Subject: Sack-picking robots for our emptying stations

We run sack-emptying stations in plastics and feed plants, and our own fitters keep them going. Today people lift every sack by hand. We want a six-axis robot arm that travels on a floor track along a row of pallets, takes one sack at a time and holds it over a trough. We need 200 a year.

The sacks weigh 25 kg and measure about 550 × 380 mm. They lie tight together, so only the top face is free. The tool flange must carry 50 kg, gripper included, and follow ISO 9409-1-80-6-M8, because we own other tools with that pattern. The arm has to pick any sack whose middle is up to 1.75 m from the middle of the track, with its top anywhere from 0.3 m to 1.5 m above the floor. Travel is 6 m at 1.2 m/s. The arm must turn half a turn each way, at 180°/s.

The track gets a strip 9.5 m long and 1.1 m wide at floor level, including anything that overhangs its ends. The concrete is up to 5 mm off level. The whole machine must stay under 3 t, and nothing longer than 4.5 m gets round the corner into our halls.

There is 400 V three-phase at every station, but no compressed air. The air carries pellet dust, and the stations work two shifts.

A sack must stay held when somebody presses the emergency stop. Our fitters must be able to change any motor without taking the arm or a gearbox apart.

## Design

## What the pallet row asks

A sack that is lifted at 6 m/s² pulls with 25 × (9.81 + 6) = 395 N. With the head hanging, the wrist centre is 393 mm above the sack's top, so it must work from 0.69 m to 1.89 m over the floor, 1.75 m out. The shoulder sits between, at 585 + 540 = 1,125 mm, and 240 mm ahead of the swing axis. The top corner is then √(1,510² + 768²) = 1,694 mm from the shoulder. An 870 mm lower arm and a forearm of 1,025 mm, set 210 mm over the elbow, stretch to 1,916 mm, so the elbow is still bent there.

## Main choices

| Choice | Taken | Rejected | Why it loses |
|---|---|---|---|
| Grip | suction from a blower | claws; air ejector | claws need free sides; there is no compressed air |
| Blower's place | on the carriage | on the floor | beside the other four trunk cables of 72 mm in all, the 42 mm hose would fill 114 of the chain's 126 mm and leave little play |
| J5 and J6 motors | in the elbow | at the wrist | 10.4 kg moved out from 0.87 to 1.92 m adds 107 N m at the shoulder, and motor cables would flex at the wrist |
| Track drive | rack and pinion | ball screw | a 40 mm screw 7 m long whirls near 100 rpm; 1.2 m/s at 40 mm lead needs 1,800 |
| Bed | two 4 m sections | one of 8 m | it doesn't get round the corner |

## Torque, axis by axis

Own weights are estimates until the first arm is weighed. J2 and J3 are taken stretched out with the head hanging.

| Axis | Asked | Drive gives, rated / peak |
|---|---|---|
| Track | 920 kg × 2 m/s² = 1.84 kN while speeding up | 1.77 / 4.96 kN; the gearbox's rated 125 N m is 3.27 kN |
| J1 swing | 560 kg m² × 2.8 rad/s² = 1,570 N m | 1,960 / 4,900 N m |
| J2 shoulder | payload 50 × 9.81 × 1.916 = 940; about 2,650 in all | 3,136 / 7,840 N m |
| J3 elbow | payload 513; about 900 in all | 1,132 / 3,062 N m |
| J4 roll | sack 25 × 9.81 × 0.477 = 117; about 150 with the head | 258 / 724 N m |
| J5 bend | the same 150 | 245 / 612 N m |
| J6 twist | sack 0.94 kg m² × 20 rad/s² = 19 N m | 167 / 417 N m |

J4, J5 and J6 set the limits for other tools. Less about 12 N m for the wrist's own weight, 50 kg may lie (245 − 12) / (50 × 9.81) = 0.47 m from the bend axis, (258 − 12) / (50 × 9.81) = 0.50 m from the roll axis, and 167 / (50 × 9.81) = 0.34 m from the twist axis. With the arm stretched out and such a tool held level, J3 needs about 900 + 230 + 12 = 1,140 N m, just over its rated 1,132, so there the 50 kg may lie only (1,132 − 900 − 12) / (50 × 9.81) = 0.45 m from the bend axis.

All arm axes use cycloidal reducers, whose own main bearings carry every joint; J5 has a ball bearing on its other side too. J4's may take 3,700 N m of tilt in an emergency stop, which brings about 2,300. The lower arm is a hollow casting about 200 × 107 mm at its waist with 12 mm walls; J2's peak bends it with about 30 MPa.

## Two shafts through the forearm

The J5 motor turns a tube, and the J6 motor a shaft inside it. Spiral mitre gears lead each into one arm of the wrist fork, where a 30 : 30 : 72 spur train slows it. J5's train ends at its reducer; J6's goes on through another mitre pair. The teeth run at up to about 17 m/s, so their flanks are ground. Each short mitre shaft is built into its cartridge or trunnion on the bench; shims under the cartridges set the mesh.

## Holding a sack by its top

The 272 × 164 mm mouth holds 880 N at −200 mbar; the blower reaches −280. Foam is to seal on the sack, and a 12 mm rim backs the foam. Whether the blower holds −200 mbar against the leakage of the buyer's sacks has to be measured. With friction of about 0.5, a hanging sack resists 320 N sideways. The controller keeps a held sack under 6 m/s², which is 150 N.

## A bed that comes apart

Each section has two 150 × 200 × 8 mm box beams, on feet 750 mm apart. Seats for rails and rack are milled after welding. Dowelled plates join the sections, and a rail on each side and a rack bridge the joint. Each foot is clamped between two nuts on an M20 stud and can drop 10 mm or rise 7 mm. At each end, four buffers of 460 J meet the edge of the carriage plate with 43 % of their faces. That is about 790 J, against ½ × 920 × 1.2² = 660 J.

## Pieces at 200 a year

| Pieces | Material | Process and what it asks |
|---|---|---|
| Base | cast iron | sand cast; 1.5° draft, one core |
| Turret, lower arm, elbow housing | ductile iron | sand cast, cored; joint faces milled |
| Forearm, fork, bend housing | aluminium A356 | sand cast; washers or dowels at the loaded joints |
| Gears, pinion shafts | 16MnCr5 | turned, hobbed or milled, hardened, ground; room for the cutter to run out |
| Long shafts, short shafts | 42CrMo4 | turned, seats ground |
| Cartridges, trunnion, tool flange | C45 | turned |
| Motor plate, wrist covers, suction head | aluminium 6061-T6 | milled from plate |
| Motor adapters | S235 | turned from square billet |
| Bed, carriage, riser | S235 | sawn and laser-cut, welded, then milled |
| Covers, trays, brackets | S235 | laser, folded; bend radius 1.5 × thickness |
| Mast | stainless 304 | sawn tube, welded |

At this volume a sand pattern pays and a die doesn't. Motors, reducers, bearings, seals, rails, rack, chain, blower, valve and connectors are bought.

## Cables and hose

Five trunks run from a supply box through a chain inside the bed. Three 20 mm cables rise through J1's 50 mm sleeve; 1.1 m of free length takes the half turn at about 165° a metre. A conduit climbs the lower arm to the elbow motors. The hose goes from the filter over a mast, up the arm and down to the head. At rest the valve connects the head to suction.

## Building and repairing it

The bed is spliced and levelled, then takes rails, carriage, chain and covers. Base, J1 reducer and turret go on as a unit, followed by lower arm, elbow and the finished forearm with its wrist. Every arm motor comes out with its pinion: J1's 48 mm teeth pass a 50 mm seal, and the wrist pinions, up to 74 mm, pass 80 mm spigot bores. The track motor lifts off its gearbox. The arm must be slung first, because the brake leaves with the motor. A lubricator feeds the runner blocks and the rack's felt pinion.

## Check against the brief

| Target | Verdict |
|---|---|
| 50 kg, ISO flange | flange: met, six M8 on 80 mm; 50 kg: met at rest with the head hanging, about 2,650 of J2's 3,136 N m; with a level tool at full stretch, met up to 0.45 m from the bend axis. Torques in motion have to be worked out |
| Picks at 1.75 m | arm: met, 1,995 mm at the top layer, 2,107 mm at the bottom; whether the suction hose follows is to be tested |
| 6 m at 1.2 m/s | met: −2 to +4 m; 1.2 / 0.24 × 60 × 10 = 3,000 of the motor's 5,000 rpm |
| Half turn each way, 180°/s | arm: met empty, ±180° and 30 × 28 × 98 / 22 = 3,740 of the motor's 5,000 rpm; the hose is to be tested at both ends of the turn; missed with a sack at full reach, where 80°/s takes 1.40² × 2.16 = 4.2 of the 6 m/s² and leaves √(6² − 4.2²) = 4.3 for slowing down. 180°/s would ask 25 × 3.14² × 2.16 = 530 N of a lip that resists 320, so the buyer must say whether 80°/s is enough there |
| Strip 9.5 × 1.1 m | met: 8,225 × 980 mm, with the blower stand over the end |
| Floor 5 mm off level | met: +7 / −10 mm |
| Under 3 t | met: budget 570 + 1,700 = 2,270 kg; the pieces add up to about 2.5 t, to be weighed |
| Longest piece 4.5 m | met: 4.0 m |
| 400 V, no compressed air | met: servos wound for 400 V, suction from a blower, to be ordered for 400 V too |
| Dust, two shifts | to be tested: the bed is open between its covers, and needs a closed top if pellets reach rail or rack. Lives of reducers, gears and bearings must be worked out from the duty cycle, and the buyer must say whether the dust makes an explosion zone |
| Sack held in an emergency stop | to be tested: the blower runs on, but the lip holds a sack only up to 320 / 25 = 12.8 m/s² sideways, and the brakes may stop it harder; a mains failure drops it. So the amplifiers first slow every axis within the sack's 6 m/s², and the controller moves a held sack only at speeds from which this takes 1.2 s at most. From 80°/s at full reach, with the track at 1.2 m/s, it asks up to √(4.2² + (3.0 / 1.2)²) + 1.2 / 1.2 = 5.9 m/s². This lengthens the stopping distance: J1 runs on by 48° and the track by 0.72 m. After 1.5 s the power goes and the brakes close, even if an axis still moves; the track's overrun switch and J3's limit, once added, cut it at once. Either may throw the sack. Missed: an interlocked fence that can stop a thrown sack and keeps people out of its path. Its line, height, panels and gate locks have to be worked out from the hall, the pallets' way in and the stopping distances |
| Motor change | met, with the arm slung |
| 200 a year | processes suit it; not costed |

Trade-offs remain. Hose and conduit over the elbow limit J3 to +105° of its +206°; the model's range and stop post still allow the whole, so this limit must be added. Also, the hose doesn't follow whole turns of J4 and J6. The padded stop posts bear their drives' peak torque but must be renewed after a crash at full speed.

The model that follows doesn't have the fence yet, and I won't release it without one. Nor will I before the buyer has answered on the turning speed with a sack and on the explosion zone.

design.py (build123d, millimetres) builds the pieces and their assembly, and ends with product, the parts list, where each made piece names the folder of its shop programs. Part 1 of 6:

FILE: design.py
"""Sack depalletizing robot: a six-axis 50 kg arm with a suction head, on a floor track."""

import math
from bisect import bisect
from dataclasses import dataclass, field, replace
from functools import cache
from itertools import accumulate

from build123d import *


# ================================================================ kinds of size

R18, R14, R38, G1 = 9.73, 13.16, 16.66, 33.25  # pipe threads R1/8, R1/4, R3/8, G1
PITCH = {3: 0.5, 4: 0.7, 5: 0.8, 6: 1, 8: 1.25, 10: 1.5, 12: 1.75, 16: 2, 20: 2.5, R18: 0.907, R14: 1.337, R38: 1.337, G1: 2.309}
TAP_DRILL = {3: 2.5, 4: 3.3, 5: 4.2, 6: 5, 8: 6.8, 10: 8.5, 12: 10.2, 16: 14, 20: 17.5, R18: 8.8, R14: 11.8, R38: 15.25, G1: 31}
CLEARANCE = {3: 3.4, 4: 4.5, 5: 5.5, 6: 6.6, 8: 9, 10: 11, 12: 13.5, 16: 17.5, 20: 22}
COUNTERBORE = {4: 8, 5: 10, 6: 11, 8: 15, 10: 18, 12: 20, 16: 26, 20: 36}
NUT_FLATS = {8: 13, 10: 16, 20: 30}
SOCKET_HEAD = {3: (5.5, 2.5), 4: (7, 3), 5: (8.5, 4), 6: (10, 5), 8: (13, 6), 10: (16, 8), 12: (18, 10), 16: (24, 14), 20: (30, 17)}
LEAD = 0.5  # lead-in chamfer of seats, spigots and shaft ends
EDGE_BREAK = 0.3  # of the cut edges that a hand or a cable meets
SLIP, PRESS = 0.04, 0.01  # a shaft is this much under or over its bore; bearing seats are k5
TIGHT, SNUG = 0.03, 0.01  # interference of pins, of tight hubs, and of outer rings that turn; standing outer rings slide into H7
KEY_DEPTHS = {4: (2.5, 1.8), 5: (3, 2.3), 6: (3.5, 2.8)}  # DIN 6885, by the key's width: in the shaft, in the hub
WASHER = 8.4, 15, 1.6  # ISO 7092 M8
DRAFT = 1.5
CENTRE = [(0, 0)]


def face(way, x=0, y=0, z=0):
    """The plane through a point that looks along a named axis."""
    out = Vector(*(float(way[1] == axis) for axis in "XYZ")) * (1 if way[0] == "+" else -1)
    return Plane((x, y, z), (0, 1, 0) if way[1] == "X" else (1, 0, 0), out)


def ring(circle, angles):
    return [(circle / 2 * math.cos(math.radians(a)), circle / 2 * math.sin(math.radians(a))) for a in angles]


def spread(count, first=0):
    return [first + 360 * k / count for k in range(count)]


def row(count, pitch, middle=0):
    return [middle + pitch * (k - (count - 1) / 2) for k in range(count)]


def groups(middles, count, pitch):
    return [a for middle in middles for a in row(count, pitch, middle)]


def grid(us, vs):
    return [(u, v) for u in us for v in vs]


def oblong(u0, u1, v0, v1, radius=0):
    return [(u0, v0, radius), (u1, v0, radius), (u1, v1, radius), (u0, v1, radius)]


def centred(length, width, radius=0):
    return oblong(-length / 2, length / 2, -width / 2, width / 2, radius)


def disc(d):
    return centred(d, d, d / 2)


def both_sides(half):
    return half + [(u, -v, *radius) for u, v, *radius in half[::-1]]


@dataclass
class Holes:
    """Round cuts down from a mouth. kind: through, tap, ream, flat (a flat floor) or seat (a finished bore)."""
    mouth: Plane
    spots: list
    d: float
    depth: float
    kind: str = "through"
    thread: float = 0  # tapped depth; the whole depth in a through hole
    core: float = 0  # diameter that is open already
    lead: float = 0
    slope: int = 45  # of the lead-in, from the axis
    fine: float = 0  # pitch, where it isn't the usual one

    @property
    def pitch(self):
        return self.fine or PITCH[self.d]

    @property
    def tap_drill(self):
        return self.d - self.fine if self.fine else TAP_DRILL[self.d]

    def at(self, place):
        return replace(self, mouth=Plane(place * self.mouth.location))

    @property
    def facing(self):
        """The same holes in the piece that lies on the mouth."""
        return replace(self, mouth=Plane(self.mouth.origin, self.mouth.x_dir, -self.mouth.z_dir), spots=[(u, -v) for u, v in self.spots])

    def places(self, frame=Location()):
        return [frame * self.mouth.location * Pos(u, v) for u, v in self.spots]


def recess(mouth, d, depth, core=0):
    return Holes(mouth, CENTRE, d, depth, "flat", core=core)


def seat(mouth, d, depth, core=0, lead=LEAD, slope=45):
    return Holes(mouth, CENTRE, d, depth, "seat", core=core, lead=lead, slope=slope)


def faced(floor, d, stock, core=0):
    return recess(floor.offset(stock), d, stock, core)


def port(mouth, size, depth, thread=13):
    return Holes(mouth, CENTRE, size, depth, "tap", thread)


@dataclass
class Flat:
    """A milled floor with a rounded outline, and the height of metal over it."""
    floor: Plane
    corners: list
    depth: float


@dataclass
class Screws:
    """A pattern of screws; the joint face looks toward their heads.
    All are of grade 12.9 and are set by torque in medium thread locker, which also seals those that reach a grease room.
    On or in aluminium they get less: M4 2, M5 4, M6 7 and M8 24 N m. An M8 then pulls 17 kN, which is 150 MPa under its washer."""
    joint: Plane
    spots: list
    size: int
    length: int
    grip: float
    sunk: float = 0  # depth of the counterbores
    wall: float = 0  # thickness, where the thread goes right through
    washer: float = 0

    def at(self, place):
        return replace(self, joint=Plane(place * self.joint.location))

    def places(self, *frames):
        return [place * Pos(Z=self.washer) for frame in frames or [Location()] for place in self.clear.places(frame)]

    @property
    def clear(self):
        return Holes(self.joint.offset(self.grip), self.spots, CLEARANCE[self.size], self.grip)

    @property
    def sinks(self):
        return Holes(self.joint.offset(self.grip + self.sunk), self.spots, COUNTERBORE[self.size], self.sunk, "flat")

    @property
    def tapped(self):
        thread = self.wall or self.length - self.grip - self.washer + 2 * PITCH[self.size]
        return Holes(self.joint, self.spots, self.size, self.wall or thread + 2 * PITCH[self.size], "tap", thread)


@dataclass
class Turned:
    """A round piece along z from its start: runs of (diameter, end) outside and inside."""
    start: float
    outside: list
    inside: list = ()

    @property
    def end(self):
        return self.outside[-1][1]

    def line(self, way):
        """(diameter, z) along the outside (1) or the bore (-1), with a lead-in at every sharp edge."""
        runs, points, z = self.outside if way > 0 else self.inside, [], self.start
        for k, (d, end) in enumerate(runs):
            steps = [way * (d - runs[i][0]) / 2 if 0 <= i < len(runs) else math.inf for i in (k - 1, k + 1)]
            first, last = (step > 2 * LEAD for step in steps)
            points += [(d - way * 2 * LEAD, z), (d, z + LEAD)] if first else [(d, z)]
            points += [(d, end - LEAD), (d - way * 2 * LEAD, end)] if last else [(d, end)]
            z = end
        return points or [(0, self.start), (0, self.end)]


@dataclass
class Key:
    """A parallel key on the +x side of a shaft along z."""
    shaft: float
    start: float
    width: int = 4
    length: int = 10

    @property
    def corners(self):
        return oblong(*row(2, self.width), 0, self.length, self.width / 2)

    @property
    def seat(self):
        depth = KEY_DEPTHS[self.width][0]
        return Flat(face("+X", self.shaft / 2 - depth, 0, self.start), self.corners, depth + 0.1)

    def way(self, start, end):
        """Width, reach from the axis, start and end of the keyway in the hub."""
        return self.width, self.shaft / 2 + KEY_DEPTHS[self.width][1], start, end

    def on(self, shaft):
        return shaft * self.seat.floor.location


@dataclass
class Teeth:
    """Spur teeth. They run at up to 15 m/s, so their flanks are ground after hardening, to grade 6 of ISO 1328."""
    module: float
    count: int
    start: float
    end: float

    @property
    def tip(self):
        return self.module * (self.count + 2)

    @property
    def backlash(self):
        return 0.04 * self.module

    def distance(self, other):
        return self.module * (self.count + other.count) / 2

    def meshed(self, other, turn, direction):
        """The turn that puts these teeth in mesh with a wheel from which they lie in that direction."""
        return direction + 180 + 180 / self.count - (turn - direction) * other.count / self.count


@dataclass
class Mitre:
    """A spiral mitre gear of 35 degrees; its apex is the origin and its back lies toward +z. The flanks are ground after hardening,
    to grade 6 of ISO 17485, which is good for 40 m/s. Each gear is shimmed to its measured mounting distance, for 0.15 mm of backlash."""
    module: float
    count: int
    width: float
    back: float
    hub: float
    end: float
    bore: float
    hand: int = 1  # its mate has the other
    seats: tuple = ()  # runs of (diameter, end) in front of the bore

    ADDENDUM, DEDENDUM, SPIRAL = 0.85, 1.12, math.radians(35)

    @property
    def cone(self):
        return self.module * self.count / math.sqrt(2)

    def angle(self, height):
        """The cone's angle at so many modules over the pitch line."""
        return math.pi / 4 + math.atan(height * self.module / self.cone)

    def corner(self, distance, height):
        reach = distance / math.cos(self.angle(height) - math.pi / 4)
        return 2 * reach * math.sin(self.angle(height)), reach * math.cos(self.angle(height))

    @property
    def front(self):
        return self.corner(self.cone - self.width, -1.45)[1]

    @property
    def blank(self):
        toe, heel = self.cone - self.width, self.corner(self.cone, self.ADDENDUM)
        return [self.corner(toe, -1.45), self.corner(toe, self.ADDENDUM), heel, (heel[0] - 2 * (self.back - heel[1]), self.back),
                (self.hub, self.back), (self.hub, self.end - LEAD), (self.hub - 2 * LEAD, self.end)]

    @property
    def bores(self):
        return Turned(self.front, [(self.hub, self.end)], [*self.seats, (self.bore, self.end)])

    @property
    def end_screw(self):
        """It clamps a gear that slides on; the shaft ends a little inside the bore."""
        start = math.ceil(self.front)
        return Screws(face("-Z", z=start), CENTRE, 5, 20, start - self.front + END_WASHER[2])

    def twist(self, ratio):
        """How far a tooth winds round the axis while its distance from the apex grows by this ratio."""
        return self.hand * math.sqrt(2) * math.tan(self.SPIRAL) * math.log(ratio)

    def gap(self, distance):
        """A tooth gap square to the pitch line: a spherical involute, the round root and the other involute. At mid-face it lies on +x."""
        base = math.asin(math.sin(math.pi / 4) * math.cos(math.atan(math.tan(math.radians(20)) / math.cos(self.SPIRAL))))

        def unrolled(angle):
            arc = math.acos(math.cos(angle) / math.cos(base))
            return arc / math.sin(base) - math.atan(math.tan(arc) / math.sin(base))

        def point(height, side):
            angle, reach = self.angle(height), 1
            half = side and side * ((math.pi / 2 + 0.025) / self.count - unrolled(math.pi / 4) + unrolled(angle))
            for _ in range(3):
                ray = Vector(math.sin(angle), 0, math.cos(angle)).rotate(Axis.Z, math.degrees(half + self.twist(reach)))
                reach = math.sqrt(2) / (ray.X + ray.Z)
            return (ray * reach * distance).rotate(Axis.Z, math.degrees(self.twist(distance / (self.cone - self.width / 2))))

        left, right = ([point(height, side) for height in (1, 0, -0.95)] for side in (1, -1))
        return [Edge.make_three_point_arc(*points) for points in (left, (left[2], point(-self.DEDENDUM, 0), right[2]), right[::-1])]


@dataclass
class Sheet:
    """Plate on a plane, by its outside sizes. flanges: {edge: (1 up or -1 down, outline along and over that edge)}."""
    plane: Plane
    t: float
    corners: list
    flanges: dict = field(default_factory=dict)
    windows: list = ()
    holes: list = ()
    deburred: bool = False

    @property
    def radius(self):
        return 1.5 * self.t

    def edge(self, k):
        """Start, direction, outward direction and length of an edge."""
        a, b = (Vector(self.corners[i % len(self.corners)][:2]) for i in (k, k + 1))
        along = (b - a).normalized()
        return a, along, Vector(along.Y, -along.X), (b - a).length

    @property
    def web(self):
        """The corners of what stays flat."""
        corners = [list(corner) for corner in self.corners]
        for k in self.flanges:
            back = self.edge(k)[2] * (self.radius + self.t)
            for corner in corners[k], corners[(k + 1) % len(corners)]:
                corner[:2] = corner[0] - back.X, corner[1] - back.Y
        return corners


def flange(way, length, height, radius=0):
    return way, [(0, height, radius), (length, height, radius)]


@dataclass
class Section:
    """A sawn length along x about its middle: a box, a flat bar (no wall) or a round tube (no height)."""
    length: float
    width: float
    height: float = 0
    wall: float = 0
    holes: list = ()


@dataclass
class Socket:
    """A heavy-duty connector, EN 175301-801, along x on a panel of 4 mm whose inner face is z = 0."""
    size: str
    pitch: int  # of its screws
    glands: tuple  # on top of its hood; with none there, the hood has one at its +x end

    @property
    def screws(self):
        return Screws(face("-Z", z=-4), grid(row(2, self.pitch), row(2, 32)), 4, 8, 4, wall=4)

    def window(self, place):
        return [(*tuple((place * Pos(u, v)).position)[:2], radius) for u, v, radius in centred(self.pitch - 18, 35, 3)]


@dataclass
class Motor:
    """An AC servo with shaft seal, brake and absolute encoder. Its flange face is z = 0, and its shaft points down."""
    kw: float
    rpm: int  # at that power; all are wound to run up to 5000 on 400 V
    flange: int
    thick: int
    circle: int
    screw: int
    spigot: float
    shaft: int
    reach: int
    key: tuple  # width, and height over the shaft
    end_screw: int
    length: int
    grams: int
    square_cap: bool = False

    @property
    def torque(self):
        return 9550 * self.kw / self.rpm

    def screws(self, length, spacer=0, wall=0):
        return Screws(Plane.XY.offset(-spacer), ring(self.circle, spread(4, 45)), self.screw, length, self.thick + spacer, wall=wall)

    @property
    def shaft_thread(self):
        return port(face("-Z", z=-self.reach), self.end_screw, 28, 25)

    @property
    def breaks(self):
        """Where the stator and the brake end."""
        return self.length - 62, self.length - 28

    @property
    def bearings(self):
        return 13, self.breaks[0] - 10

    @property
    def sockets(self):
        """Mouths of the power and the encoder socket."""
        side = self.flange / 2 + 2
        return face("+X", side, 0, self.length - 45), face("+X", side if self.square_cap else 0.4 * self.flange + 4, 0, self.length - 14)


@dataclass
class InputGear:
    """A pinion on a motor's shaft, keyed and drawn on by one screw."""
    motor: Motor
    teeth: Teeth
    start: float
    outside: list
    screw_length: int
    sunk: float = 0
    key_play: float = 0

    @property
    def screw(self):
        grip = -self.motor.reach - self.start - self.sunk
        return Screws(face("-Z", z=-self.motor.reach), CENTRE, self.motor.end_screw, self.screw_length, grip)

    @property
    def blank(self):
        sink = [(COUNTERBORE[self.motor.end_screw], self.start + self.sunk)] if self.sunk else []
        bore = [(CLEARANCE[self.motor.end_screw], -self.motor.reach), (self.motor.shaft, self.outside[-1][1])]
        return Turned(self.start, self.outside, sink + bore)

    @property
    def keyway(self):
        """Width, reach from the axis, start and end."""
        return self.motor.key[0] + self.key_play, self.motor.shaft / 2 + self.motor.key[1] + 0.3, 4 - self.motor.reach, self.blank.end

    @property
    def relief(self):
        """Diameter, start and end of the groove at the bore's floor, into which the slotting tool runs out."""
        return 2 * self.keyway[1] + 1, -self.motor.reach, self.keyway[2]


@dataclass
class Adapter:
    """The plate under a main motor, which holds the lip seal (bore, outside, width)."""
    motor: Motor
    seal: tuple
    spigot: int
    motor_screw: int
    thick: int = 25
    seal_floor: float = 19.5

    @property
    def screws(self):
        return Screws(Plane.XY.offset(-self.thick), ring(self.spigot + 16, (90, 270)), 6, 20, 10, sunk=10)

    @property
    def motor_screws(self):
        return self.motor.screws(self.motor_screw, self.thick)

    @property
    def corners(self):
        return centred(self.motor.flange, self.motor.flange, 12)

    @property
    def blank(self):
        """What the lathe sees; the plate's corners lie within the larger diameter."""
        return Turned(-self.thick - 5, [(self.spigot - SLIP, -self.thick), (round(1.39 * self.motor.flange), 0)],
                      [(self.seal[0] + 6, -self.seal_floor), (self.seal[1], -5), (self.motor.spigot, 0)])

    def pad_cuts(self, name, place, depth):
        """What the casting under it needs."""
        pad = Plane.XY.offset(-self.thick)
        cuts = {"adapter spigot": seat(pad, self.spigot, 6), "input gear way": recess(pad.offset(-6), self.seal[0] + 8, depth - 6),
                "motor screws": self.motor_screws.tapped, "adapter screws": self.screws.tapped}
        return {f"{name} {key}": feature.at(place) for key, feature in cuts.items()}


@dataclass
class Reducer:
    """A bought cycloidal reducer with its own main bearings and output seal, along z."""
    name: str
    torque: int  # rated, N m
    case: list  # runs of (diameter, end) from case_start
    case_start: float
    carrier: tuple  # diameter, start, end, bore
    case_holes: list
    carrier_holes: list
    ratio: int  # turns of the cranks, or of the input, for one of the joint
    grams: tuple  # case, carrier, each crank or the input
    crank: Teeth = None
    crank_circle: float = 0
    o_ring: tuple = None  # bore, cord, height
    discs: tuple = None  # bore, start and end of the cycloid discs, which are drawn as a web of the case

    def crank_places(self, frame, sun, sun_turn=0):
        return [frame * Pos(*ring(self.crank_circle, [a])[0]) * Rot(Z=self.crank.meshed(sun, sun_turn, a)) for a in CRANK_ANGLES]


# ================================================================ sizes: axes and pose

FOOT_HEIGHT = 585
SHOULDER_OFFSET, SHOULDER_HEIGHT = 240, 540
LOWER_ARM, ELBOW_OFFSET, FOREARM, WRIST = 870, 210, 1025, 175
POSE = {"J1": 30, "J2": 3.5, "J3": -7, "J4": 0, "J5": 79.5, "J6": 105, "track": 0}
RANGE = {"J1": (-180, 180), "J2": (-90, 135), "J3": (-80, 206), "J4": (-360, 360), "J5": (-125, 125), "J6": (-360, 360),
         "track": (-2000, 4000)}

AT_BASE = Pos(0, 0, FOOT_HEIGHT)
AT_TURRET = AT_BASE * Rot(Z=POSE["J1"])
AT_ARM = AT_TURRET * Pos(SHOULDER_OFFSET, 0, SHOULDER_HEIGHT) * Rot(Y=POSE["J2"])
AT_ELBOW = AT_ARM * Pos(0, 0, LOWER_ARM) * Rot(Y=-POSE["J3"])
AT_GEAR_CASE = AT_ELBOW * Pos(0, 0, ELBOW_OFFSET)
AT_FOREARM = AT_GEAR_CASE * Rot(X=POSE["J4"])
AT_FORK = AT_FOREARM * Pos(FOREARM, 0, 0)
AT_BEND = AT_FORK * Rot(Y=POSE["J5"])
AT_TOOL = AT_BEND * face("+X", WRIST).location * Rot(Z=POSE["J6"])

# ================================================================ sizes: bought drives
# Every ball bearing has two contact seals and C3 clearance, and is pressed on by its tight ring alone.
# The flanges and covers of the five grease rooms lie in liquid gasket, which isn't drawn
# Each reducer lies between its grease inlet and its outlet. The outlet stays open while grease is pumped in and the axis is run warm,
# which leaves a tenth of the room as air, so the seals see no pressure from the gun and under 0.3 bar in work.

BEARINGS = {"6001": (12, 28, 8), "6002": (15, 32, 9), "6003": (17, 35, 10), "6906": (30, 47, 9), "6813": (65, 85, 10), "6014": (70, 110, 20),
            "6817": (85, 110, 13)}
FLOAT = 1  # room beside the outer ring of a bearing that doesn't locate its shaft
CIRCLIPS = {20: (19, 1.2, 2.6), 28: (26.6, 1.5, 3.2), 30: (28.6, 1.5, 3.5), 70: (67, 2.5, 6.6)}  # DIN 471: groove, thickness, width of the back
BORE_CIRCLIPS = {28: (29.4, 1.2, 2.9), 47: (49.5, 1.75, 4.4)}  # DIN 472
SHIM, HUB_SPACER, THRUST_RING, END_WASHER = (12.1, 16, 1.5), (15.1, 20, 1), (30.1, 35, 3), (5.5, 22, 4)  # bore, outside, width

J1_MOTOR = Motor(3.0, 1500, 180, 18, 200, 12, 114.3, 35, 50, (10, 3), 8, 215, 21000)
J2_MOTOR = replace(J1_MOTOR, kw=4.4, length=265, grams=29000)
J3_MOTOR = Motor(1.3, 1500, 130, 12, 145, 8, 110, 22, 40, (6, 2.5), 6, 165, 9000)
TRACK_MOTOR = replace(J3_MOTOR, kw=2.5, rpm=3000, length=190, grams=11500, square_cap=True)
WRIST_MOTOR = Motor(0.9, 2500, 100, 10, 115, 6, 80, 19, 36, (6, 2.5), 6, 140, 5200)
PLUGS = {"Power plug": (26, 34), "Encoder plug": (18, 28)}  # diameter, length
ANGLED_MOUTH = face("+X", 18, 0, 25)  # J1's power plug is angled: its lead lies along the cable guide, where the lower arm passes when it leans back
LARGE_ADAPTER = Adapter(J1_MOTOR, (50, 72, 12.5), 80, 65)
SMALL_ADAPTER = Adapter(J3_MOTOR, (42, 60, 12.5), 70, 55)
CRANK_ANGLES = spread(3, 60)
BOLT_GROUPS = spread(3)

# ---------------------------------------------------------------- J1, in the base's frame
BASE_TOP, J1_FACE, TURRET_PAD = 150, 212, 290
J1_WHEEL, J1_SUN, J1_CRANK = Teeth(2, 98, 224, 238), Teeth(1.5, 50, 197, 210), Teeth(1.5, 50, 198, 209)
J1_INPUT = InputGear(J1_MOTOR, Teeth(2, 22, -93, -75), -93, [(48, -75), (38, -58), (50, -5)], 50, 9)
J1_MOTOR_AT = Pos(-J1_WHEEL.distance(J1_INPUT.teeth), 0, TURRET_PAD + LARGE_ADAPTER.thick)
J1_BEARING, J1_HUB = 249, BEARINGS["6014"][0]
SUN_BEARING = 184  # in the reducer, under its crank gears; with the 6014 it straddles both meshes of the centre gear
J1_CIRCLIP = J1_BEARING + BEARINGS["6014"][2]
# The wheel is a piece of its own, so that the hob runs out of the sun. Its shrink fit holds 500 N m, against 210 at the peak.
CENTRE_GEAR = Turned(SUN_BEARING, [(BEARINGS["6813"][0] - PRESS, J1_SUN.start), (J1_SUN.tip, J1_SUN.end), (J1_HUB - 1, J1_WHEEL.start - 2),
                                   (J1_HUB + 4, J1_WHEEL.start), (J1_HUB + PRESS, 275)], [(58, 275)])
CENTRE_WHEEL = Turned(J1_WHEEL.start, [(J1_WHEEL.tip, J1_WHEEL.end), (82, J1_BEARING)], [(J1_HUB - 2 * TIGHT, J1_BEARING)])
CENTRE_KEY = Key(J1_HUB, J1_WHEEL.start + 1.5, 6, 22)
RETAINER_SCREWS = Screws(face("-Z", z=J1_BEARING), ring(124, spread(4, 45)), 5, 12, 3)
RETAINER = Sheet(RETAINER_SCREWS.joint, RETAINER_SCREWS.grip, disc(136), windows=[disc(102)], holes=[RETAINER_SCREWS.clear])
CENTRE_WHEEL_HOLES = Holes(face("-Z", z=J1_WHEEL.start), RETAINER_SCREWS.spots, 20, J1_WHEEL.end - J1_WHEEL.start)  # for those screws, and for grease
J1_CASE_SCREWS = Screws(face("+Z", z=BASE_TOP), ring(322, spread(16, 11.25)), 12, 45, 27)
J1_OUTPUT_SCREWS = Screws(face("-Z", z=J1_FACE), ring(236, groups(BOLT_GROUPS, 4, 14)), 12, 55, 35, sunk=65)
J1_REDUCER = Reducer("hollow two-stage cycloidal reducer, size 200C", 1960, [(290 - SLIP, BASE_TOP), (347, 177), (300, 205)], 112,
                     (264 - SLIP, 112, J1_FACE, 80), [J1_CASE_SCREWS.clear],
                     [J1_OUTPUT_SCREWS.sinks, J1_OUTPUT_SCREWS.clear, seat(face("+Z", z=J1_FACE), BEARINGS["6813"][1], J1_FACE - SUN_BEARING)],
                     28, (19000, 27000, 900), J1_CRANK, 2 * J1_CRANK.distance(J1_SUN))
# A pan shuts the grease room under the reducer, and its seal runs on the cable sleeve.
PAN_TOP, PAN_THICK, SLEEVE_SEAL = 102, 10, (55, 72, 8)
PAN_SCREWS = Screws(face("-Z", z=PAN_TOP), ring(304, spread(12, 15)), 6, 20, PAN_THICK)
PAN_SEAT = seat(face("+Z", z=PAN_TOP), *SLEEVE_SEAL[1:], core=SLEEVE_SEAL[0] + 5)
CABLE_SLEEVE = Turned(PAN_TOP - PAN_THICK, [(SLEEVE_SEAL[0] - SLIP, 278), (55.9, TURRET_PAD), (59, TURRET_PAD + 4)], [(50, TURRET_PAD + 4)])
# Two cleats grip the harness, under the pan and on the turret. Between them it loops round the base's hollow and rises through the sleeve:
# 1.1 m, which J1 twists by 165 degrees a metre at most
TREFOIL = dict(zip(("upper axes", "main axes", "signals"), ring(25, spread(3, 210))))  # three cables of 20 fill 48 % of the sleeve's bore
CLEAT, CLAMP_POST, POST_STUD, POST_FLOOR = (30, 80, 56), 80, 14, 278
CLEAT_SCREWS = Screws(face("-Z", z=CLEAT[2] / 2), grid([0], (-30, 30)), 8, 65, CLEAT[2], wall=PAN_THICK)
BASE_CLEAT = Pos(-125, 0, PAN_TOP - PAN_THICK - CLEAT[2] / 2)
TURRET_CLEAT = Pos(0, 110, POST_FLOOR + CLAMP_POST + CLEAT[2] / 2) * Rot(Z=90) * Rot(X=180)
CONDUIT_START = -150, 186
POST_THREAD = port(face("+Z", z=CLAMP_POST), 8, 21, 18)
POST_SEATS = Holes(face("+Z", z=POST_FLOOR), [*(tuple(at.position)[:2] for at in CLEAT_SCREWS.places(TURRET_CLEAT)), CONDUIT_START], 8, 19, "tap", 16)
GREASE_PAN = Sheet(PAN_SCREWS.joint, PAN_THICK, disc(320), windows=[disc(PAN_SEAT.core)], holes=[PAN_SCREWS.clear, CLEAT_SCREWS.tapped.at(BASE_CLEAT)])

# ---------------------------------------------------------------- J2 and J3, from the output face toward the motor
ARM_SIDE = -125  # the output faces lie this far beside the arm's plane
HUB_FLOOR = 25
J2_AT = face("+Y", SHOULDER_OFFSET, ARM_SIDE, SHOULDER_HEIGHT).location
J2_MOTOR_AT = J2_AT * Pos(Z=220)
J2_CRANK = Teeth(1.5, 70, 104, 116)
J2_INPUT = InputGear(J2_MOTOR, Teeth(1.5, 20, -118, -102), -118, [(33, -102), (26, -60), (50, -5)], 90)
J2_CASE_SCREWS = Screws(face("-Z", z=72), ring(304, spread(16, 11.25)), 12, 55, 32)
J2_OUTER_SCREWS = Screws(face("-Z"), ring(212, groups(BOLT_GROUPS, 6, 10)), 10, 40, HUB_FLOOR, sunk=4)
J2_INNER_SCREWS = Screws(face("-Z"), ring(144, groups(BOLT_GROUPS[1:], 3, 24)), 16, 45, HUB_FLOOR, sunk=4)
J2_REDUCER = Reducer("two-stage cycloidal reducer, size 320E", 3136, [(279, 40), (325, 72), (279 - SLIP, 100)], 8,
                     (245 - SLIP, 0, 100, 44), [J2_CASE_SCREWS.clear], [J2_OUTER_SCREWS.tapped, J2_INNER_SCREWS.tapped],
                     40, (14000, 27000, 1100), J2_CRANK, 2 * J2_CRANK.distance(J2_INPUT.teeth), (270, 5.7, 86), (166, 40, 70))
J3_AT = face("+Y", y=ARM_SIDE).location
J3_MOTOR_AT = J3_AT * Pos(Z=200)
J3_CRANK = Teeth(1, 72, 64, 74)
J3_INPUT = InputGear(J3_MOTOR, Teeth(1, 18, -137, -125), -137, [(20, -125), (15, -50), (42, -5)], 110)
J3_CASE_SCREWS = Screws(face("-Z", z=46), ring(210, spread(16, 11.25)), 10, 40, 24)
J3_OUTER_SCREWS = Screws(face("-Z"), ring(132, groups(BOLT_GROUPS, 4, 20)), 12, 40, HUB_FLOOR, sunk=4)
J3_INNER_SCREWS = Screws(face("-Z"), ring(80, groups(BOLT_GROUPS, 2, 34)), 10, 40, HUB_FLOOR, sunk=4)
J3_REDUCER = Reducer("two-stage cycloidal reducer, size 125N", 1225, [(190, 22), (228, 46), (190 - SLIP, 62)], 8,
                     (160 - SLIP, 0, 62, 30), [J3_CASE_SCREWS.clear], [J3_OUTER_SCREWS.tapped, J3_INNER_SCREWS.tapped],
                     40, (5400, 7400, 380), J3_CRANK, 2 * J3_CRANK.distance(J3_INPUT.teeth), (185, 3.1, 54), (111, 27, 45))

# ---------------------------------------------------------------- gear case and J4, along the forearm from the elbow
MOTOR_FACE, CASE_BACK, CASE_FRONT, J4_FACE = 146, 160, 240, 236
FOREARM_START, FOREARM_END, FOREARM_SPIGOT = 264, 790, 14
ALONG_X = face("+X").location
ROLL_WHEEL, SHAFT_WHEEL = Teeth(2, 42, 0, 12), Teeth(2, 35, 0, 12)
ROLL_WHEEL_FACE, ROLL_SLEEVE = 214, 42
WRIST_KEY_PLAY = 0.06  # DIN 6885 keyway, 6 D10: the pinion slides over the motor's key until its screw seats it
WRIST_INPUTS = {"J4": InputGear(WRIST_MOTOR, Teeth(2, 28, -68, -56), -68, [(60, -56), (34, -4)], 40, 7, WRIST_KEY_PLAY),
                "J5": InputGear(WRIST_MOTOR, Teeth(2, 35, -48, -36), -48, [(74, -36), (34, -4)], 25, key_play=WRIST_KEY_PLAY),
                "J6": InputGear(WRIST_MOTOR, Teeth(2, 35, -27.5, -15.5), -48, [(34, -27.5), (74, -15.5), (34, -4)], 25, key_play=WRIST_KEY_PLAY)}
MOTOR_ANGLES = {"J4": 270, "J5": 30, "J6": 150}
MOTOR_SPOTS = ring(2 * SHAFT_WHEEL.distance(SHAFT_WHEEL), MOTOR_ANGLES.values())
WRIST_MOTOR_AT = {axis: face("-X", MOTOR_FACE).location * Pos(u, v) for axis, (u, v) in zip(MOTOR_ANGLES, MOTOR_SPOTS)}
WRIST_MOTOR_SCREWS = WRIST_MOTOR.screws(22, wall=CASE_BACK - MOTOR_FACE)
J4_CARRIER_SCREWS = Screws(face("-Z", z=J4_FACE), ring(102, spread(12)), 8, 20, 9, sunk=10)
J4_OUTPUT_SCREWS = Screws(face("+Z", z=FOREARM_START), ring(168, spread(12, 15)), 8, 30, 14, wall=16, washer=WASHER[2])
# Forearm, wrist and 50 kg tilt its bearings with 810 N m at rest, 1500 as J3 speeds up and 2300 in an emergency stop, when they may take 3700.
J4_PILOT, J4_END = 124, 302
J4_REDUCER = Reducer("hollow cycloidal reducer, size C25, 59:1, bearings for 1850 N m", 400,
                     [(146, FOREARM_START - J4_OUTPUT_SCREWS.wall), (184, FOREARM_START), (136 - SLIP, J4_END)], 242,
                     (J4_PILOT - SLIP, J4_FACE, J4_END - 12.1, 48.2), [J4_OUTPUT_SCREWS.tapped], [J4_CARRIER_SCREWS.tapped], 59, (4700, 5900, 900),
                     discs=(48.4, J4_END - 12, J4_END))
J4_SLEEVE = Turned(202, [(ROLL_SLEEVE + TIGHT, ROLL_WHEEL_FACE), (48, J4_END - 2)], [(33, J4_END - 2)])
ROLL_KEY = Key(ROLL_SLEEVE, J4_SLEEVE.start + 1)

# ---------------------------------------------------------------- wrist; shafts are measured from the apex of their mitre gear
# Every wheel and mitre gear is keyed. Those with bores of 20 mm and more are shrunk on at 145 C, under their tempering heat.
# The small mitre gears are pressed on cold, with 7 kN, while the shaft's other end stands on the press table; the inner shaft's wheel and
# rear bearing are drawn on by the thread in its end. So no force passes through balls, and each fit holds twice its peak torque or more.
# The driven and the inner mitre gear must come off for service: they slide on, and an end screw clamps them for 12 N m, against 9.6 at the peak.
# The thin tubes of J4 and J5 take a shallow key of 4 mm, and the solid shafts the standard's size.
SMALL_MITRE = Mitre(3, 17, 10, 30, 27, 35, 15 - SNUG)
CROSS_MITRE = replace(SMALL_MITRE, hand=-1)
INNER_MITRE = replace(CROSS_MITRE, hub=22, end=33, bore=12)
INNER_BEARING = INNER_MITRE.end + 2 * SHIM[2]  # it locates the inner shaft, between a shoulder and a circlip in the driving mitre gear
DRIVEN_MITRE = Mitre(3, 26, 13, 44, SMALL_MITRE.hub, 50, 15)
DRIVING_MITRE = replace(DRIVEN_MITRE, hub=42, end=62, bore=28 - SNUG, hand=-1, seats=((28, INNER_BEARING + 8), (24, INNER_BEARING + 10)))
DRIVING_RELIEF = 32.6, INNER_BEARING + 10, INNER_BEARING + 14  # the keyway runs out here, behind the shoulder
FORK_PINION, FORK_WHEEL = Teeth(2, 30, 0, 10), Teeth(2, 72, 0, 12)
IDLER_X = -FORK_WHEEL.distance(FORK_PINION)
APEX_X = IDLER_X - FORK_PINION.distance(FORK_PINION)
APEX = FOREARM + APEX_X
FORK_INSIDE, BEND_SIDE = 43, 40
# A mitre gear's shaft runs in a steel cartridge that is built on the bench. The shoulder between its two bearings takes the thrust
# either way; the shim under its flange sets the mesh; four holes let the grease through.
CARTRIDGE, CARTRIDGE_DEPTH, CARTRIDGE_SHIM = 58, 8, 0.5
CARTRIDGE_FLANGE, CARTRIDGE_POCKET = centred(66, 82, 28), centred(68, 84, 29)
WHEEL_SEAT, WHEEL_BORE, WHEEL_HUB = 0.5, 20, 20  # a fork wheel stands this far over the floor; its bore, and its hub's length


@dataclass
class ForkArm:
    """One arm of the wrist fork with its spur train, by distances from the wrist's middle plane."""
    way: str
    floor: float
    mitre: Mitre

    @property
    def rim(self):
        return self.floor + 17

    @property
    def teeth(self):
        return replace(FORK_PINION, start=self.floor + 1.5, end=self.floor + 11.5)

    @property
    def bearings(self):
        """Where the 6002 and the 6003 begin."""
        return self.mitre.end + HUB_SPACER[2], self.floor - 11

    @property
    def key(self):
        return Key(15, self.mitre.end - 12.5, 5, 12)

    @property
    def wheel_key(self):
        return Key(WHEEL_BORE, self.floor + WHEEL_SEAT + 1, 6, 18)

    @property
    def circlip(self):
        return self.floor + WHEEL_SEAT + WHEEL_HUB

    def spindle(self, collar, *end):
        """A shaft through both bearings, with what lies beyond its collar."""
        sliding = [(15 - PRESS, self.mitre.end)] if self.mitre.bore == 15 else []
        return Turned(math.ceil(self.mitre.front), [*sliding, (15 + PRESS, self.bearings[0] + 9), (17 + PRESS, self.bearings[1] + 10), (22, collar), end])

    @property
    def shaft(self):
        return self.spindle(self.teeth.start, self.teeth.tip, self.teeth.end)

    def seats(self, end):
        return [(32, self.bearings[0] + 9), (30, self.bearings[1]), (35, end)]

    @property
    def cartridge(self):
        """What the lathe sees; the flange lies within the larger diameter."""
        return Turned(self.bearings[0], [(CARTRIDGE - SLIP / 2, self.floor - CARTRIDGE_DEPTH + CARTRIDGE_SHIM), (86, self.floor)], self.seats(self.floor))

    @property
    def cartridge_screws(self):
        return Screws(face("+Z", z=self.floor - CARTRIDGE_DEPTH), ring(72, groups((90, 270), 2, 50)), 4, 12, 3.5, sunk=CARTRIDGE_DEPTH - 3.5)

    def plane(self, height, x=0):
        return face(self.way, x).offset(height)

    @property
    def cover_screws(self):
        spots = ring(161, row(7, 45)) + [(APEX_X + u, v) for u, v in ring(94, (52, 135, 225, 308))]
        return Screws(self.plane(self.rim), spots, 4, 12, COVER_THICK)


def grease_ways(blank):
    return Holes(face("+Z", z=blank.end), ring(46.5, spread(4, 45)), 6, blank.end - blank.start)


FAR_ARM, NEAR_ARM = ForkArm("+Y", 95, DRIVEN_MITRE), ForkArm("-Y", 70, SMALL_MITRE)
COVER_THICK, COVER_BOSS = 5, (148, 11, 4)  # the boss: diameter, top, bevel
COVER_POCKET = recess(face("-Z"), 42, 8)  # for the fork wheel's hub
MESH_SHIM = Sheet(Plane.XY, CARTRIDGE_SHIM, CARTRIDGE_FLANGE, windows=[disc(CARTRIDGE + 1)],
                  holes=[replace(NEAR_ARM.cartridge_screws, joint=Plane.XY).clear])
# The outer shaft's front bearing locates it, between a shoulder and a circlip; the rear one floats, as the forearm grows 0.2 mm more than the shaft.
OUTER_BEARINGS = DRIVING_MITRE.end + THRUST_RING[2], 547
SHAFT_SEAL, TUBE_SEAL = (32, 42, 7), (14, 20, 3)  # two keep the forearm dry; the small one, between the shafts, parts the wrist's grease from J4's
SEAL_FLOORS = OUTER_BEARINGS[0] + 10 + SHAFT_SEAL[2], OUTER_BEARINGS[1] - FLOAT - 1 - SHAFT_SEAL[2]
SEAL_TRACK, REAR_CIRCLIP = SHAFT_SEAL[0] - 0.1, OUTER_BEARINGS[1] + 9
OUTER_WHEEL, OUTER_END, INNER_WHEEL = 669, 685, 689.5
OUTER_SHAFT = Turned(DRIVING_RELIEF[2] - 1,
                     [(28 + SNUG, DRIVING_MITRE.end), (30 + PRESS, OUTER_BEARINGS[0] + 9), (SEAL_TRACK, SEAL_FLOORS[0] + 4), (32, SEAL_FLOORS[1] - 4),
                      (SEAL_TRACK, OUTER_BEARINGS[1]), (30 + PRESS, REAR_CIRCLIP + 4), (29.4, OUTER_WHEEL), (28 + SNUG, OUTER_END)],
                     [(18, OUTER_END - TUBE_SEAL[2] - LEAD), (TUBE_SEAL[1], OUTER_END)])
INNER_SHAFT = Turned(math.ceil(INNER_MITRE.front), [(12 - PRESS, INNER_MITRE.end), (12 + PRESS, INNER_BEARING + 8), (14, INNER_WHEEL), (12 + PRESS, 711)])
INNER_THREADS = [INNER_MITRE.end_screw.tapped, port(face("+Z", z=INNER_SHAFT.end), 5, 12, 10)]
STEADY_BUSH = Turned(362, [(18 - SLIP, 380)], [(14.06, 380)])  # halves the inner shaft's span, which would whirl at 3800 rpm
BEVEL_SHAFT = NEAR_ARM.spindle(NEAR_ARM.floor + WHEEL_SEAT, WHEEL_BORE + PRESS / 2, NEAR_ARM.circlip + 3.5)
J6_COLLAR = NEAR_ARM.floor + 1
J6_INPUT_SHAFT = NEAR_ARM.spindle(J6_COLLAR, 17 - SLIP / 2, 98)
SLEEVE_KEY = Key(17, J6_COLLAR + 1, 5, 25)  # the reducer slides on; 50 MPa on the key at the peak
FORK_WHEEL_BLANK = Turned(0, [(FORK_WHEEL.tip, FORK_WHEEL.end), (36, WHEEL_HUB)], [(WHEEL_BORE - SNUG, WHEEL_HUB)])
FORK_WHEEL_HOLES = Holes(face("-Z"), ring(84, spread(6, 30)), 22, FORK_WHEEL.end)  # the grease passes here
IDLER = Turned(0, [(FORK_PINION.tip, 10)], [(25, 2), (28 - SNUG, 10)])
IDLER_PIN = Turned(-10, [(12 - PRESS, 11), (16, 14)], [(CLEARANCE[4], 12), (COUNTERBORE[4], 14)])  # slides into its seat, so the idler lifts out
IDLER_SCREW = Screws(face("+Z", z=IDLER_PIN.start - 0.5), CENTRE, 4, 30, 22.5)
OUTER_KEYS = [Key(28, DRIVING_RELIEF[2] + 1), Key(28, OUTER_WHEEL + 1)]
INNER_KEYS = [Key(12, 22), Key(12, INNER_WHEEL + 1)]
OUTER_CIRCLIP = OUTER_WHEEL + 12
BEND_SCREW_ANGLES = groups((105, 255), 3, 45)
J5_CASE_SCREWS = Screws(face("+Z", z=60), ring(123, spread(16, 11.25)), 5, 25, 16)
# Four dowels in each wrist reducer's case take its whole peak torque without friction: 140 MPa of shear, and 42 MPa on the aluminium.
# They and the J5 carrier's two are slotted spring pins, driven after the screws: each yields to the 0.07 mm by which its two holes may miss.
J5_CASE_DOWELS = Holes(J5_CASE_SCREWS.joint, ring(123, spread(4, 45)), 6, 10.5, "ream")
J5_OUTPUT_SCREWS = Screws(face("+Z", z=36), ring(76, BEND_SCREW_ANGLES), 8, 65, 45, sunk=11)
J5_DOWELS = Holes(J5_OUTPUT_SCREWS.joint, ring(78, (82.5, 277.5)), 10, 15.5, "ream")  # they take J5's peak torque with 52 MPa on the aluminium
J5_REDUCER = Reducer("cycloidal reducer, size 25N, 41:1", 245, [(113 - SLIP, 60), (133, 76), (110, 92)], 45,
                     (94 - SLIP, 36, 92, 26.2), [J5_CASE_SCREWS.clear, replace(J5_CASE_DOWELS.facing, depth=J5_CASE_SCREWS.grip, kind="through")],
                     [J5_OUTPUT_SCREWS.sinks, J5_OUTPUT_SCREWS.clear,
                      replace(J5_DOWELS.facing, depth=J5_OUTPUT_SCREWS.grip + J5_OUTPUT_SCREWS.sunk, kind="through")], 41, (1400, 2200, 200))
J5_INPUT_SHAFT = Turned(44, [(26, FAR_ARM.floor + WHEEL_SEAT), (WHEEL_BORE + PRESS / 2, FAR_ARM.circlip + 3.5)])
J6_CASE_SCREWS = Screws(face("+Z", z=130), ring(103, spread(12, 15)), 5, 22, 12)
J6_CASE_DOWELS = replace(J5_CASE_DOWELS, mouth=J6_CASE_SCREWS.joint, spots=ring(103, spread(4)))
J6_OUTPUT_SCREWS = Screws(face("+Z", z=154), ring(65, spread(12, 15)), 6, 25, 14, sunk=7)
J6_REDUCER = Reducer("cycloidal reducer, size 115, 29:1", 167, [(88 - SLIP, 130), (116, 142), (92, 150)], 100,
                     (78 - SLIP, 101, 154, 26.2), [J6_CASE_SCREWS.clear, replace(J6_CASE_DOWELS.facing, depth=J6_CASE_SCREWS.grip, kind="through")],
                     [J6_OUTPUT_SCREWS.tapped], 29, (1000, 1600, 250))
J6_INPUT_SLEEVE = Turned(J6_COLLAR, [(30, 100), (26, 150)], [(17, 99), (8, 150)])
TRUNNION_BEARING, TRUNNION_SEAL, TRUNNION_END = 54, (80, 100, 7), NEAR_ARM.floor - 1
TRUNNION = Turned(31.5, [(CARTRIDGE - SLIP, BEND_SIDE), (TRUNNION_SEAL[0] - SLIP, TRUNNION_BEARING), (85 + PRESS, TRUNNION_BEARING + 13), (91, TRUNNION_END)],
                  NEAR_ARM.seats(TRUNNION_END))
TRUNNION_SCREWS = Screws(face("+Z", z=BEND_SIDE), ring(70, BEND_SCREW_ANGLES), 5, 30, 21, sunk=8)

# ================================================================ sizes: castings

# ---------------------------------------------------------------- base
FOOT = centred(496, 460, 24)
FOOT_THICK, PANEL_X = 31, -330
BASE_BODY = [(0, 0), (410, 0), (402, 146, 12), (356, 146), (355, 153), (0, 153)]
BASE_ROOM = [(0, -4), (380, -4), (374, 118, 10), (326, 118, 6), (322, PAN_TOP - 3), (282, PAN_TOP - 3), (281, 154), (0, 154)]
BASE_NOSE, BASE_NOSE_HEIGHT = oblong(150, 238, -78, 78, 18), 146
BASE_BOX, BASE_BOX_HEIGHT = oblong(PANEL_X - 5.8, -184, -110, 110, 12), 188
FOOT_SCREWS = Screws(face("+Z"), grid((-220, 220), (-148, 148)) + grid((-165, 165), (-202, 202)), 20, 50, 28, sunk=4)
FOOT_DOWELS = Holes(face("-Z"), [(110, -205), (-110, 205)], 16, 21, "ream")
PANEL_Z, PANEL_GAP = 97, 1.6  # the gap holds a gasket of 2 mm
PANEL_SCREWS = Screws(face("-X", PANEL_X, 0, PANEL_Z), grid((-92, 92), (-65, 0, 65)), 6, 16, 4 + PANEL_GAP)
EARTH_SCREW = Screws(Plane.XY, CENTRE, 8, 10, 2)  # through a lug, on a spot left bare
EARTH_REACH, EARTH_RISE = 22, 6.5
BASE_EARTH = Pos(-100, 211, FOOT_THICK) * Rot(Z=90)
# J1 turns more than half a turn each way, so its stop is a dog that swings in the nose. The turret's post lays it over
# against the end of its slot, and is stopped 3 degrees past the range
J1_STOP_RADIUS, DOG_HEIGHT, DOG_LEAN, DOG_SLOT = 210, 60, 22.5, 26
DOG_AT = face("+X", J1_STOP_RADIUS, 0, DOG_HEIGHT).location * Rot(Z=-DOG_LEAN)
DOG = Sheet(face("+Z", z=-7.5), 15, [(26.8, -25, 22), (16, 125, 10), (29.7, 158, 3), (-29.7, 158, 3), (-16, 125, 10), (-26.8, -25, 22)],
            holes=[Holes(face("+Z", z=7.5), CENTRE, 22, 15, "ream")])
DOG_BUSH = Turned(-12.5, [(22 + TIGHT, 12.5)], [(16.06, 12.5)])
DOG_PIN = Holes(face("+X", 237, 0, DOG_HEIGHT), CENTRE, 16, 62, "ream")
DOG_RIB = oblong(176, 200, -20, 20, 8)  # holds the pin's inner end, and runs up into the top ring, which feeds it
SWITCH_BOSS = oblong(-26, 26, 172, 229, 10)  # far side
J1_SWITCH = replace(port(face("+Z", 0, 207, 154), 12, 38, 38), fine=1)  # M12 x 1, IEC 60947-5-2
BASE_PORTS = {"J1 grease inlet": port(face("+X", 202, 0, PAN_TOP + 8), R14, 64).at(Rot(Z=120))}  # far side
BASE_CLAMPING = Holes(face("+Z", z=FOOT_THICK), grid((-172, 172), (-152, 152)), 9, FOOT_THICK)
BASE_CUTS = {
    "foot": Flat(face("-Z", -45), centred(640, 500, 40), 4),
    "reducer face": faced(face("+Z", z=BASE_TOP), 360, 4, core=278),
    "reducer pilot": seat(face("+Z", z=BASE_TOP), 290, 40, core=281),
    "pan face": faced(PAN_SCREWS.joint, 328, 4, core=278),
    "pan screws": PAN_SCREWS.tapped,
    "reducer screws": J1_CASE_SCREWS.tapped,
    "foot spot faces": FOOT_SCREWS.sinks,
    "foot holes": FOOT_SCREWS.clear,
    "foot dowels": FOOT_DOWELS,
    "dog slot": Flat(face("+Z", J1_STOP_RADIUS, 0, 118), centred(DOG_SLOT, 110, 5.5), BASE_NOSE_HEIGHT - 117),
    "dog pin": DOG_PIN,
    "clamping holes": BASE_CLAMPING,
    "reference switch": J1_SWITCH,
    "earth thread": EARTH_SCREW.tapped.at(BASE_EARTH),
    "panel face": Flat(face("-X", PANEL_X, 0, 94), centred(260, 230, 40), 7),
    "panel screws": PANEL_SCREWS.tapped,
    **BASE_PORTS,
}

# ---------------------------------------------------------------- turret; rows are (z, x0, x1, y0, y1, fullness, parting)
UPRIGHT = Plane((0, 0, 0), (0, 0, 1), (0, 1, 0))
TURRET_ROWS = [(223, 134, 255, -34, 38, 3, 0), (266, 62, 296, -42, 48, 4, 0), (330, 36, 338, -46, 54, 5, 0), (440, 34, 382, -46, 54, 5, 0),
               (540, 36, 380, -46, 50, 5, 0), (585, 70, 360, -44, 46, 4, 0), (630, 140, 330, -38, 40, 3, 0)]
TURRET_PLATE = [(-232, 0), (-225, -203, 14), (150, -203, 14), (157, 0), (150, 203, 14), (-225, 203, 14)]
TURRET_PLATE_Z = 238, 286
TURRET_SKIRT = [(0, 199), (370, 199), (372, 252, 10), (300, 276), (0, 276)]
SHOULDER_BOSS = [(0, 69), (331, 69), (334, 125), (333, 140, 10), (284, 160, 10), (256, 188, 10), (0, 188)]
SHOULDER_ROOM = [(0, 68), (272, 68), (272, 98), (254, 99), (254, 128, 6), (224, 148, 6), (162, 157, 6), (152, 174, 6), (0, 174)]
TURRET_ROOM = [(0, 198), (208, 198), (208, 241), (102, 241), (102, 265), (92, 265), (92, 278), (0, 278)]
TURRET_GROOVE = [(282, 198), (346, 198), (345, 246, 8), (284, 264, 6)]
TURRET_POCKET = [(72, 293, 12), (188, 293, 10), (198, 254, 10), (270, 254, 14), (328, 345, 30), (352, 412, 5), (274, 347, 150), (90, 414, 150),
                 (71, 520, 100), (71, 552, 6), (52, 552, 6), (54, 340, 60)]  # far side
TRANSPORT_SPOTS = grid((-185, 112), [0])
TRANSPORT_SCREWS = Screws(Plane.XY, grid((-18, 18), [0]), 10, 25, 10)
TRANSPORT_AT = [(face(way, z=262).offset(200).location * Pos(u, v)) for way in ("-Y", "+Y") for u, v in TRANSPORT_SPOTS]
GUIDE_FLOOR = 286
GUIDE_SCREWS = Screws(face("+Z", z=GUIDE_FLOOR), grid((-110, 30), (-180, -150)), 8, 16, 4)
# J1, J2 and J3 each have a solid post with a polyurethane sleeve. At J2's peak torque, the worst case, it bends with 550 MPa of the 750 that it bears.
# The sleeve cushions an overrun at teaching speed; after a crash at full speed, post and sleeve are renewed
STOP_D, STOP_DEPTH, STOP_REACH = 30, 42, 48
STOP_POST, STOP_BUFFER = Turned(-STOP_DEPTH, [(STOP_D + TIGHT, STOP_REACH)]), Turned(8, [(44, STOP_REACH)], [(STOP_D, STOP_REACH)])
J1_STOP = seat(face("-Z", -J1_STOP_RADIUS, 0, 240), STOP_D, STOP_DEPTH)
J2_STOP_RADIUS, LUG_LEAD = 194, 16  # the post on the lower arm meets a lug 3 degrees past each end of the range
STOP_LUG = [(0, 0), (46, 0), (42, 88, 4), (0, 88)]
STOP_LUGS = ring(2 * J2_STOP_RADIUS, [90 - end - math.copysign(LUG_LEAD, end) for end in RANGE["J2"]])
TURRET_PORTS = {"J1 grease outlet": port(face("+Z", 0, -80, TURRET_PAD), R38, 50),
                "J2 grease outlet": port(face("+Z", SHOULDER_OFFSET, -12, SHOULDER_HEIGHT + 167), R38, 42)}
TURRET_CLAMPING = Holes(face("+Z", z=286), grid((-204, 128), (-172, 172)), 9, 48)
TURRET_CUTS = {
    "underside": faced(face("-Z", z=J1_FACE - 4), 432, 7, core=204),
    "J1 pilot": seat(face("-Z", z=J1_FACE - 4), 264, 4, core=206),
    "retainer room": faced(RETAINER_SCREWS.joint, 138, 9, core=100),
    "centre bearing": seat(RETAINER_SCREWS.joint, 110, J1_CIRCLIP - J1_BEARING, core=90),
    "retainer screws": RETAINER_SCREWS.tapped,
    "sleeve bore": seat(face("-Z", z=278), 56, 19, lead=0),
    "J1 output screws": J1_OUTPUT_SCREWS.tapped,
    "stop face": faced(J1_STOP.mouth, 36, 3),
    "stop seat": J1_STOP,
    "J1 motor pad": Flat(face("+Z", z=TURRET_PAD), oblong(-240, 30, -145, 145, 40), 7),
    **LARGE_ADAPTER.pad_cuts("J1", J1_MOTOR_AT, 72),
    "guide pad": Flat(face("+Z", z=GUIDE_FLOOR), oblong(-150, 70, -206, -105, 12), 8),
    "guide screws": GUIDE_SCREWS.tapped,
    "post faces": Holes(POST_SEATS.mouth.offset(8), POST_SEATS.spots, 20, 8, "flat"),
    "post threads": POST_SEATS,
    "J2 face": faced(face("-Z", z=72), 340, 4, core=268).at(J2_AT),
    "J2 pilot": seat(face("-Z", z=72), 279, 30, core=250, lead=2, slope=30).at(J2_AT),  # the lead-in is wider than the O-ring
    "J2 case screws": J2_CASE_SCREWS.tapped.at(J2_AT),
    "J2 motor pad": Flat(Plane(J2_MOTOR_AT).offset(-LARGE_ADAPTER.thick), centred(220, 220, 40), 4),
    **LARGE_ADAPTER.pad_cuts("J2", J2_MOTOR_AT, 23),
    **{f"{side} edge": Flat(face(way, -38, 0, 262).offset(200), centred(440, 82, 40), 4) for side, way in (("near", "-Y"), ("far", "+Y"))},
    **{f"transport pad {k}": TRANSPORT_SCREWS.tapped.at(place) for k, place in enumerate(TRANSPORT_AT, 1)},
    "clamping holes": TURRET_CLAMPING,
    **TURRET_PORTS,
}

# ---------------------------------------------------------------- lower arm
ARM_PARTING, ARM_INSIDE, ARM_FULL = -146, -131, (5, 3.4)
ARM_ROWS = [(z, x0, x1, y, ARM_INSIDE, ARM_FULL, ARM_PARTING) for z, x0, x1, y in (
    (-20, -118, 128, -206), (70, -122, 138, -218), (170, -109, 121, -232), (350, -100, 101, -238), (570, -99, 97, -236),
    (740, -109, 106, -230), (860, -108, 108, -222))]
ARM_ROOM_ROWS = [(z, x0, x1, y, ARM_INSIDE - 11, ARM_FULL, ARM_PARTING - 10) for z, x0, x1, y in (
    (140, -99, 111, -217), (350, -88, 89, -226), (570, -87, 85, -224), (765, -97, 95, -217))]
ARM_RIB_ROWS = [(z, x0, x1, y, ARM_INSIDE - 3, (4, 3.5), ARM_PARTING) for z, x0, x1, y in (
    (-215, 10, 94, -242), (-130, 12, 84, -246), (0, 12, 82, -248), (120, 14, 82, -250), (300, 20, 82, -249), (480, 22, 78, -242),
    (640, 26, 72, -218))]
LUG_CENTRE, LUG_D, LUG_SIDE = (52, -212), 104, -250
RIB_NOSE, NOSE_SIDE = oblong(18, 76, 425, 600, 28), -244  # the rib ends in a rounded pad
ARM_BOSSES, ARM_BOSS_D = [(45, 460, -250), (-140, -16, -208)], 36  # x, z and top: on that pad, and behind the shoulder
RIB_ROOM = oblong(32, 62, -228, -158, 14)  # follows the rib's crest, for an even wall
LOWER_HUB = [(0, 118), (264, 118), (265, 129), (287, 129, 6), (288, 146), (282, 214, 16), (0, 214)]
UPPER_HUB = [(0, 118), (178, 118), (179, 129), (237, 129, 6), (238, 146), (230, 240, 26), (0, 240)]
LOWER_DISH = [(0, 153), (238, 153), (244, 222), (300, 250), (0, 250)]
UPPER_DISH = [(0, 153), (158, 153), (163, 250), (0, 250)]
CORE_HOLES, CORE_HOLE = grid([0], (280, 630)), 70  # inner side
HUB_COVER_SIDE, STRIP_SIDE, CONDUIT_X = -237, -246, -28
CLAMP_THREADS = Holes(face("-Y", CONDUIT_X, STRIP_SIDE), grid([0], (222, 562)), 8, 17, "tap", 14)
HUB_COVER_SCREWS = Screws(face("-Y", 0, HUB_COVER_SIDE, LOWER_ARM), ring(178, spread(6)), 5, 16, 6)
ARM_J2, ARM_J3 = J3_AT, Pos(Z=LOWER_ARM) * J3_AT
ARM_SCREWS = {"J2 outer": J2_OUTER_SCREWS.at(ARM_J2), "J2 inner": J2_INNER_SCREWS.at(ARM_J2),
              "J3 outer": J3_OUTER_SCREWS.at(ARM_J3), "J3 inner": J3_INNER_SCREWS.at(ARM_J3)}
ARM_CLAMPING = Holes(face("-Y", y=-240), grid((-26, -4), [z for _, z in CORE_HOLES]), 9, 24)  # also its drains
J2_STOP = seat(face("+Y", 0, ARM_SIDE + 13, J2_STOP_RADIUS), STOP_D, STOP_DEPTH)
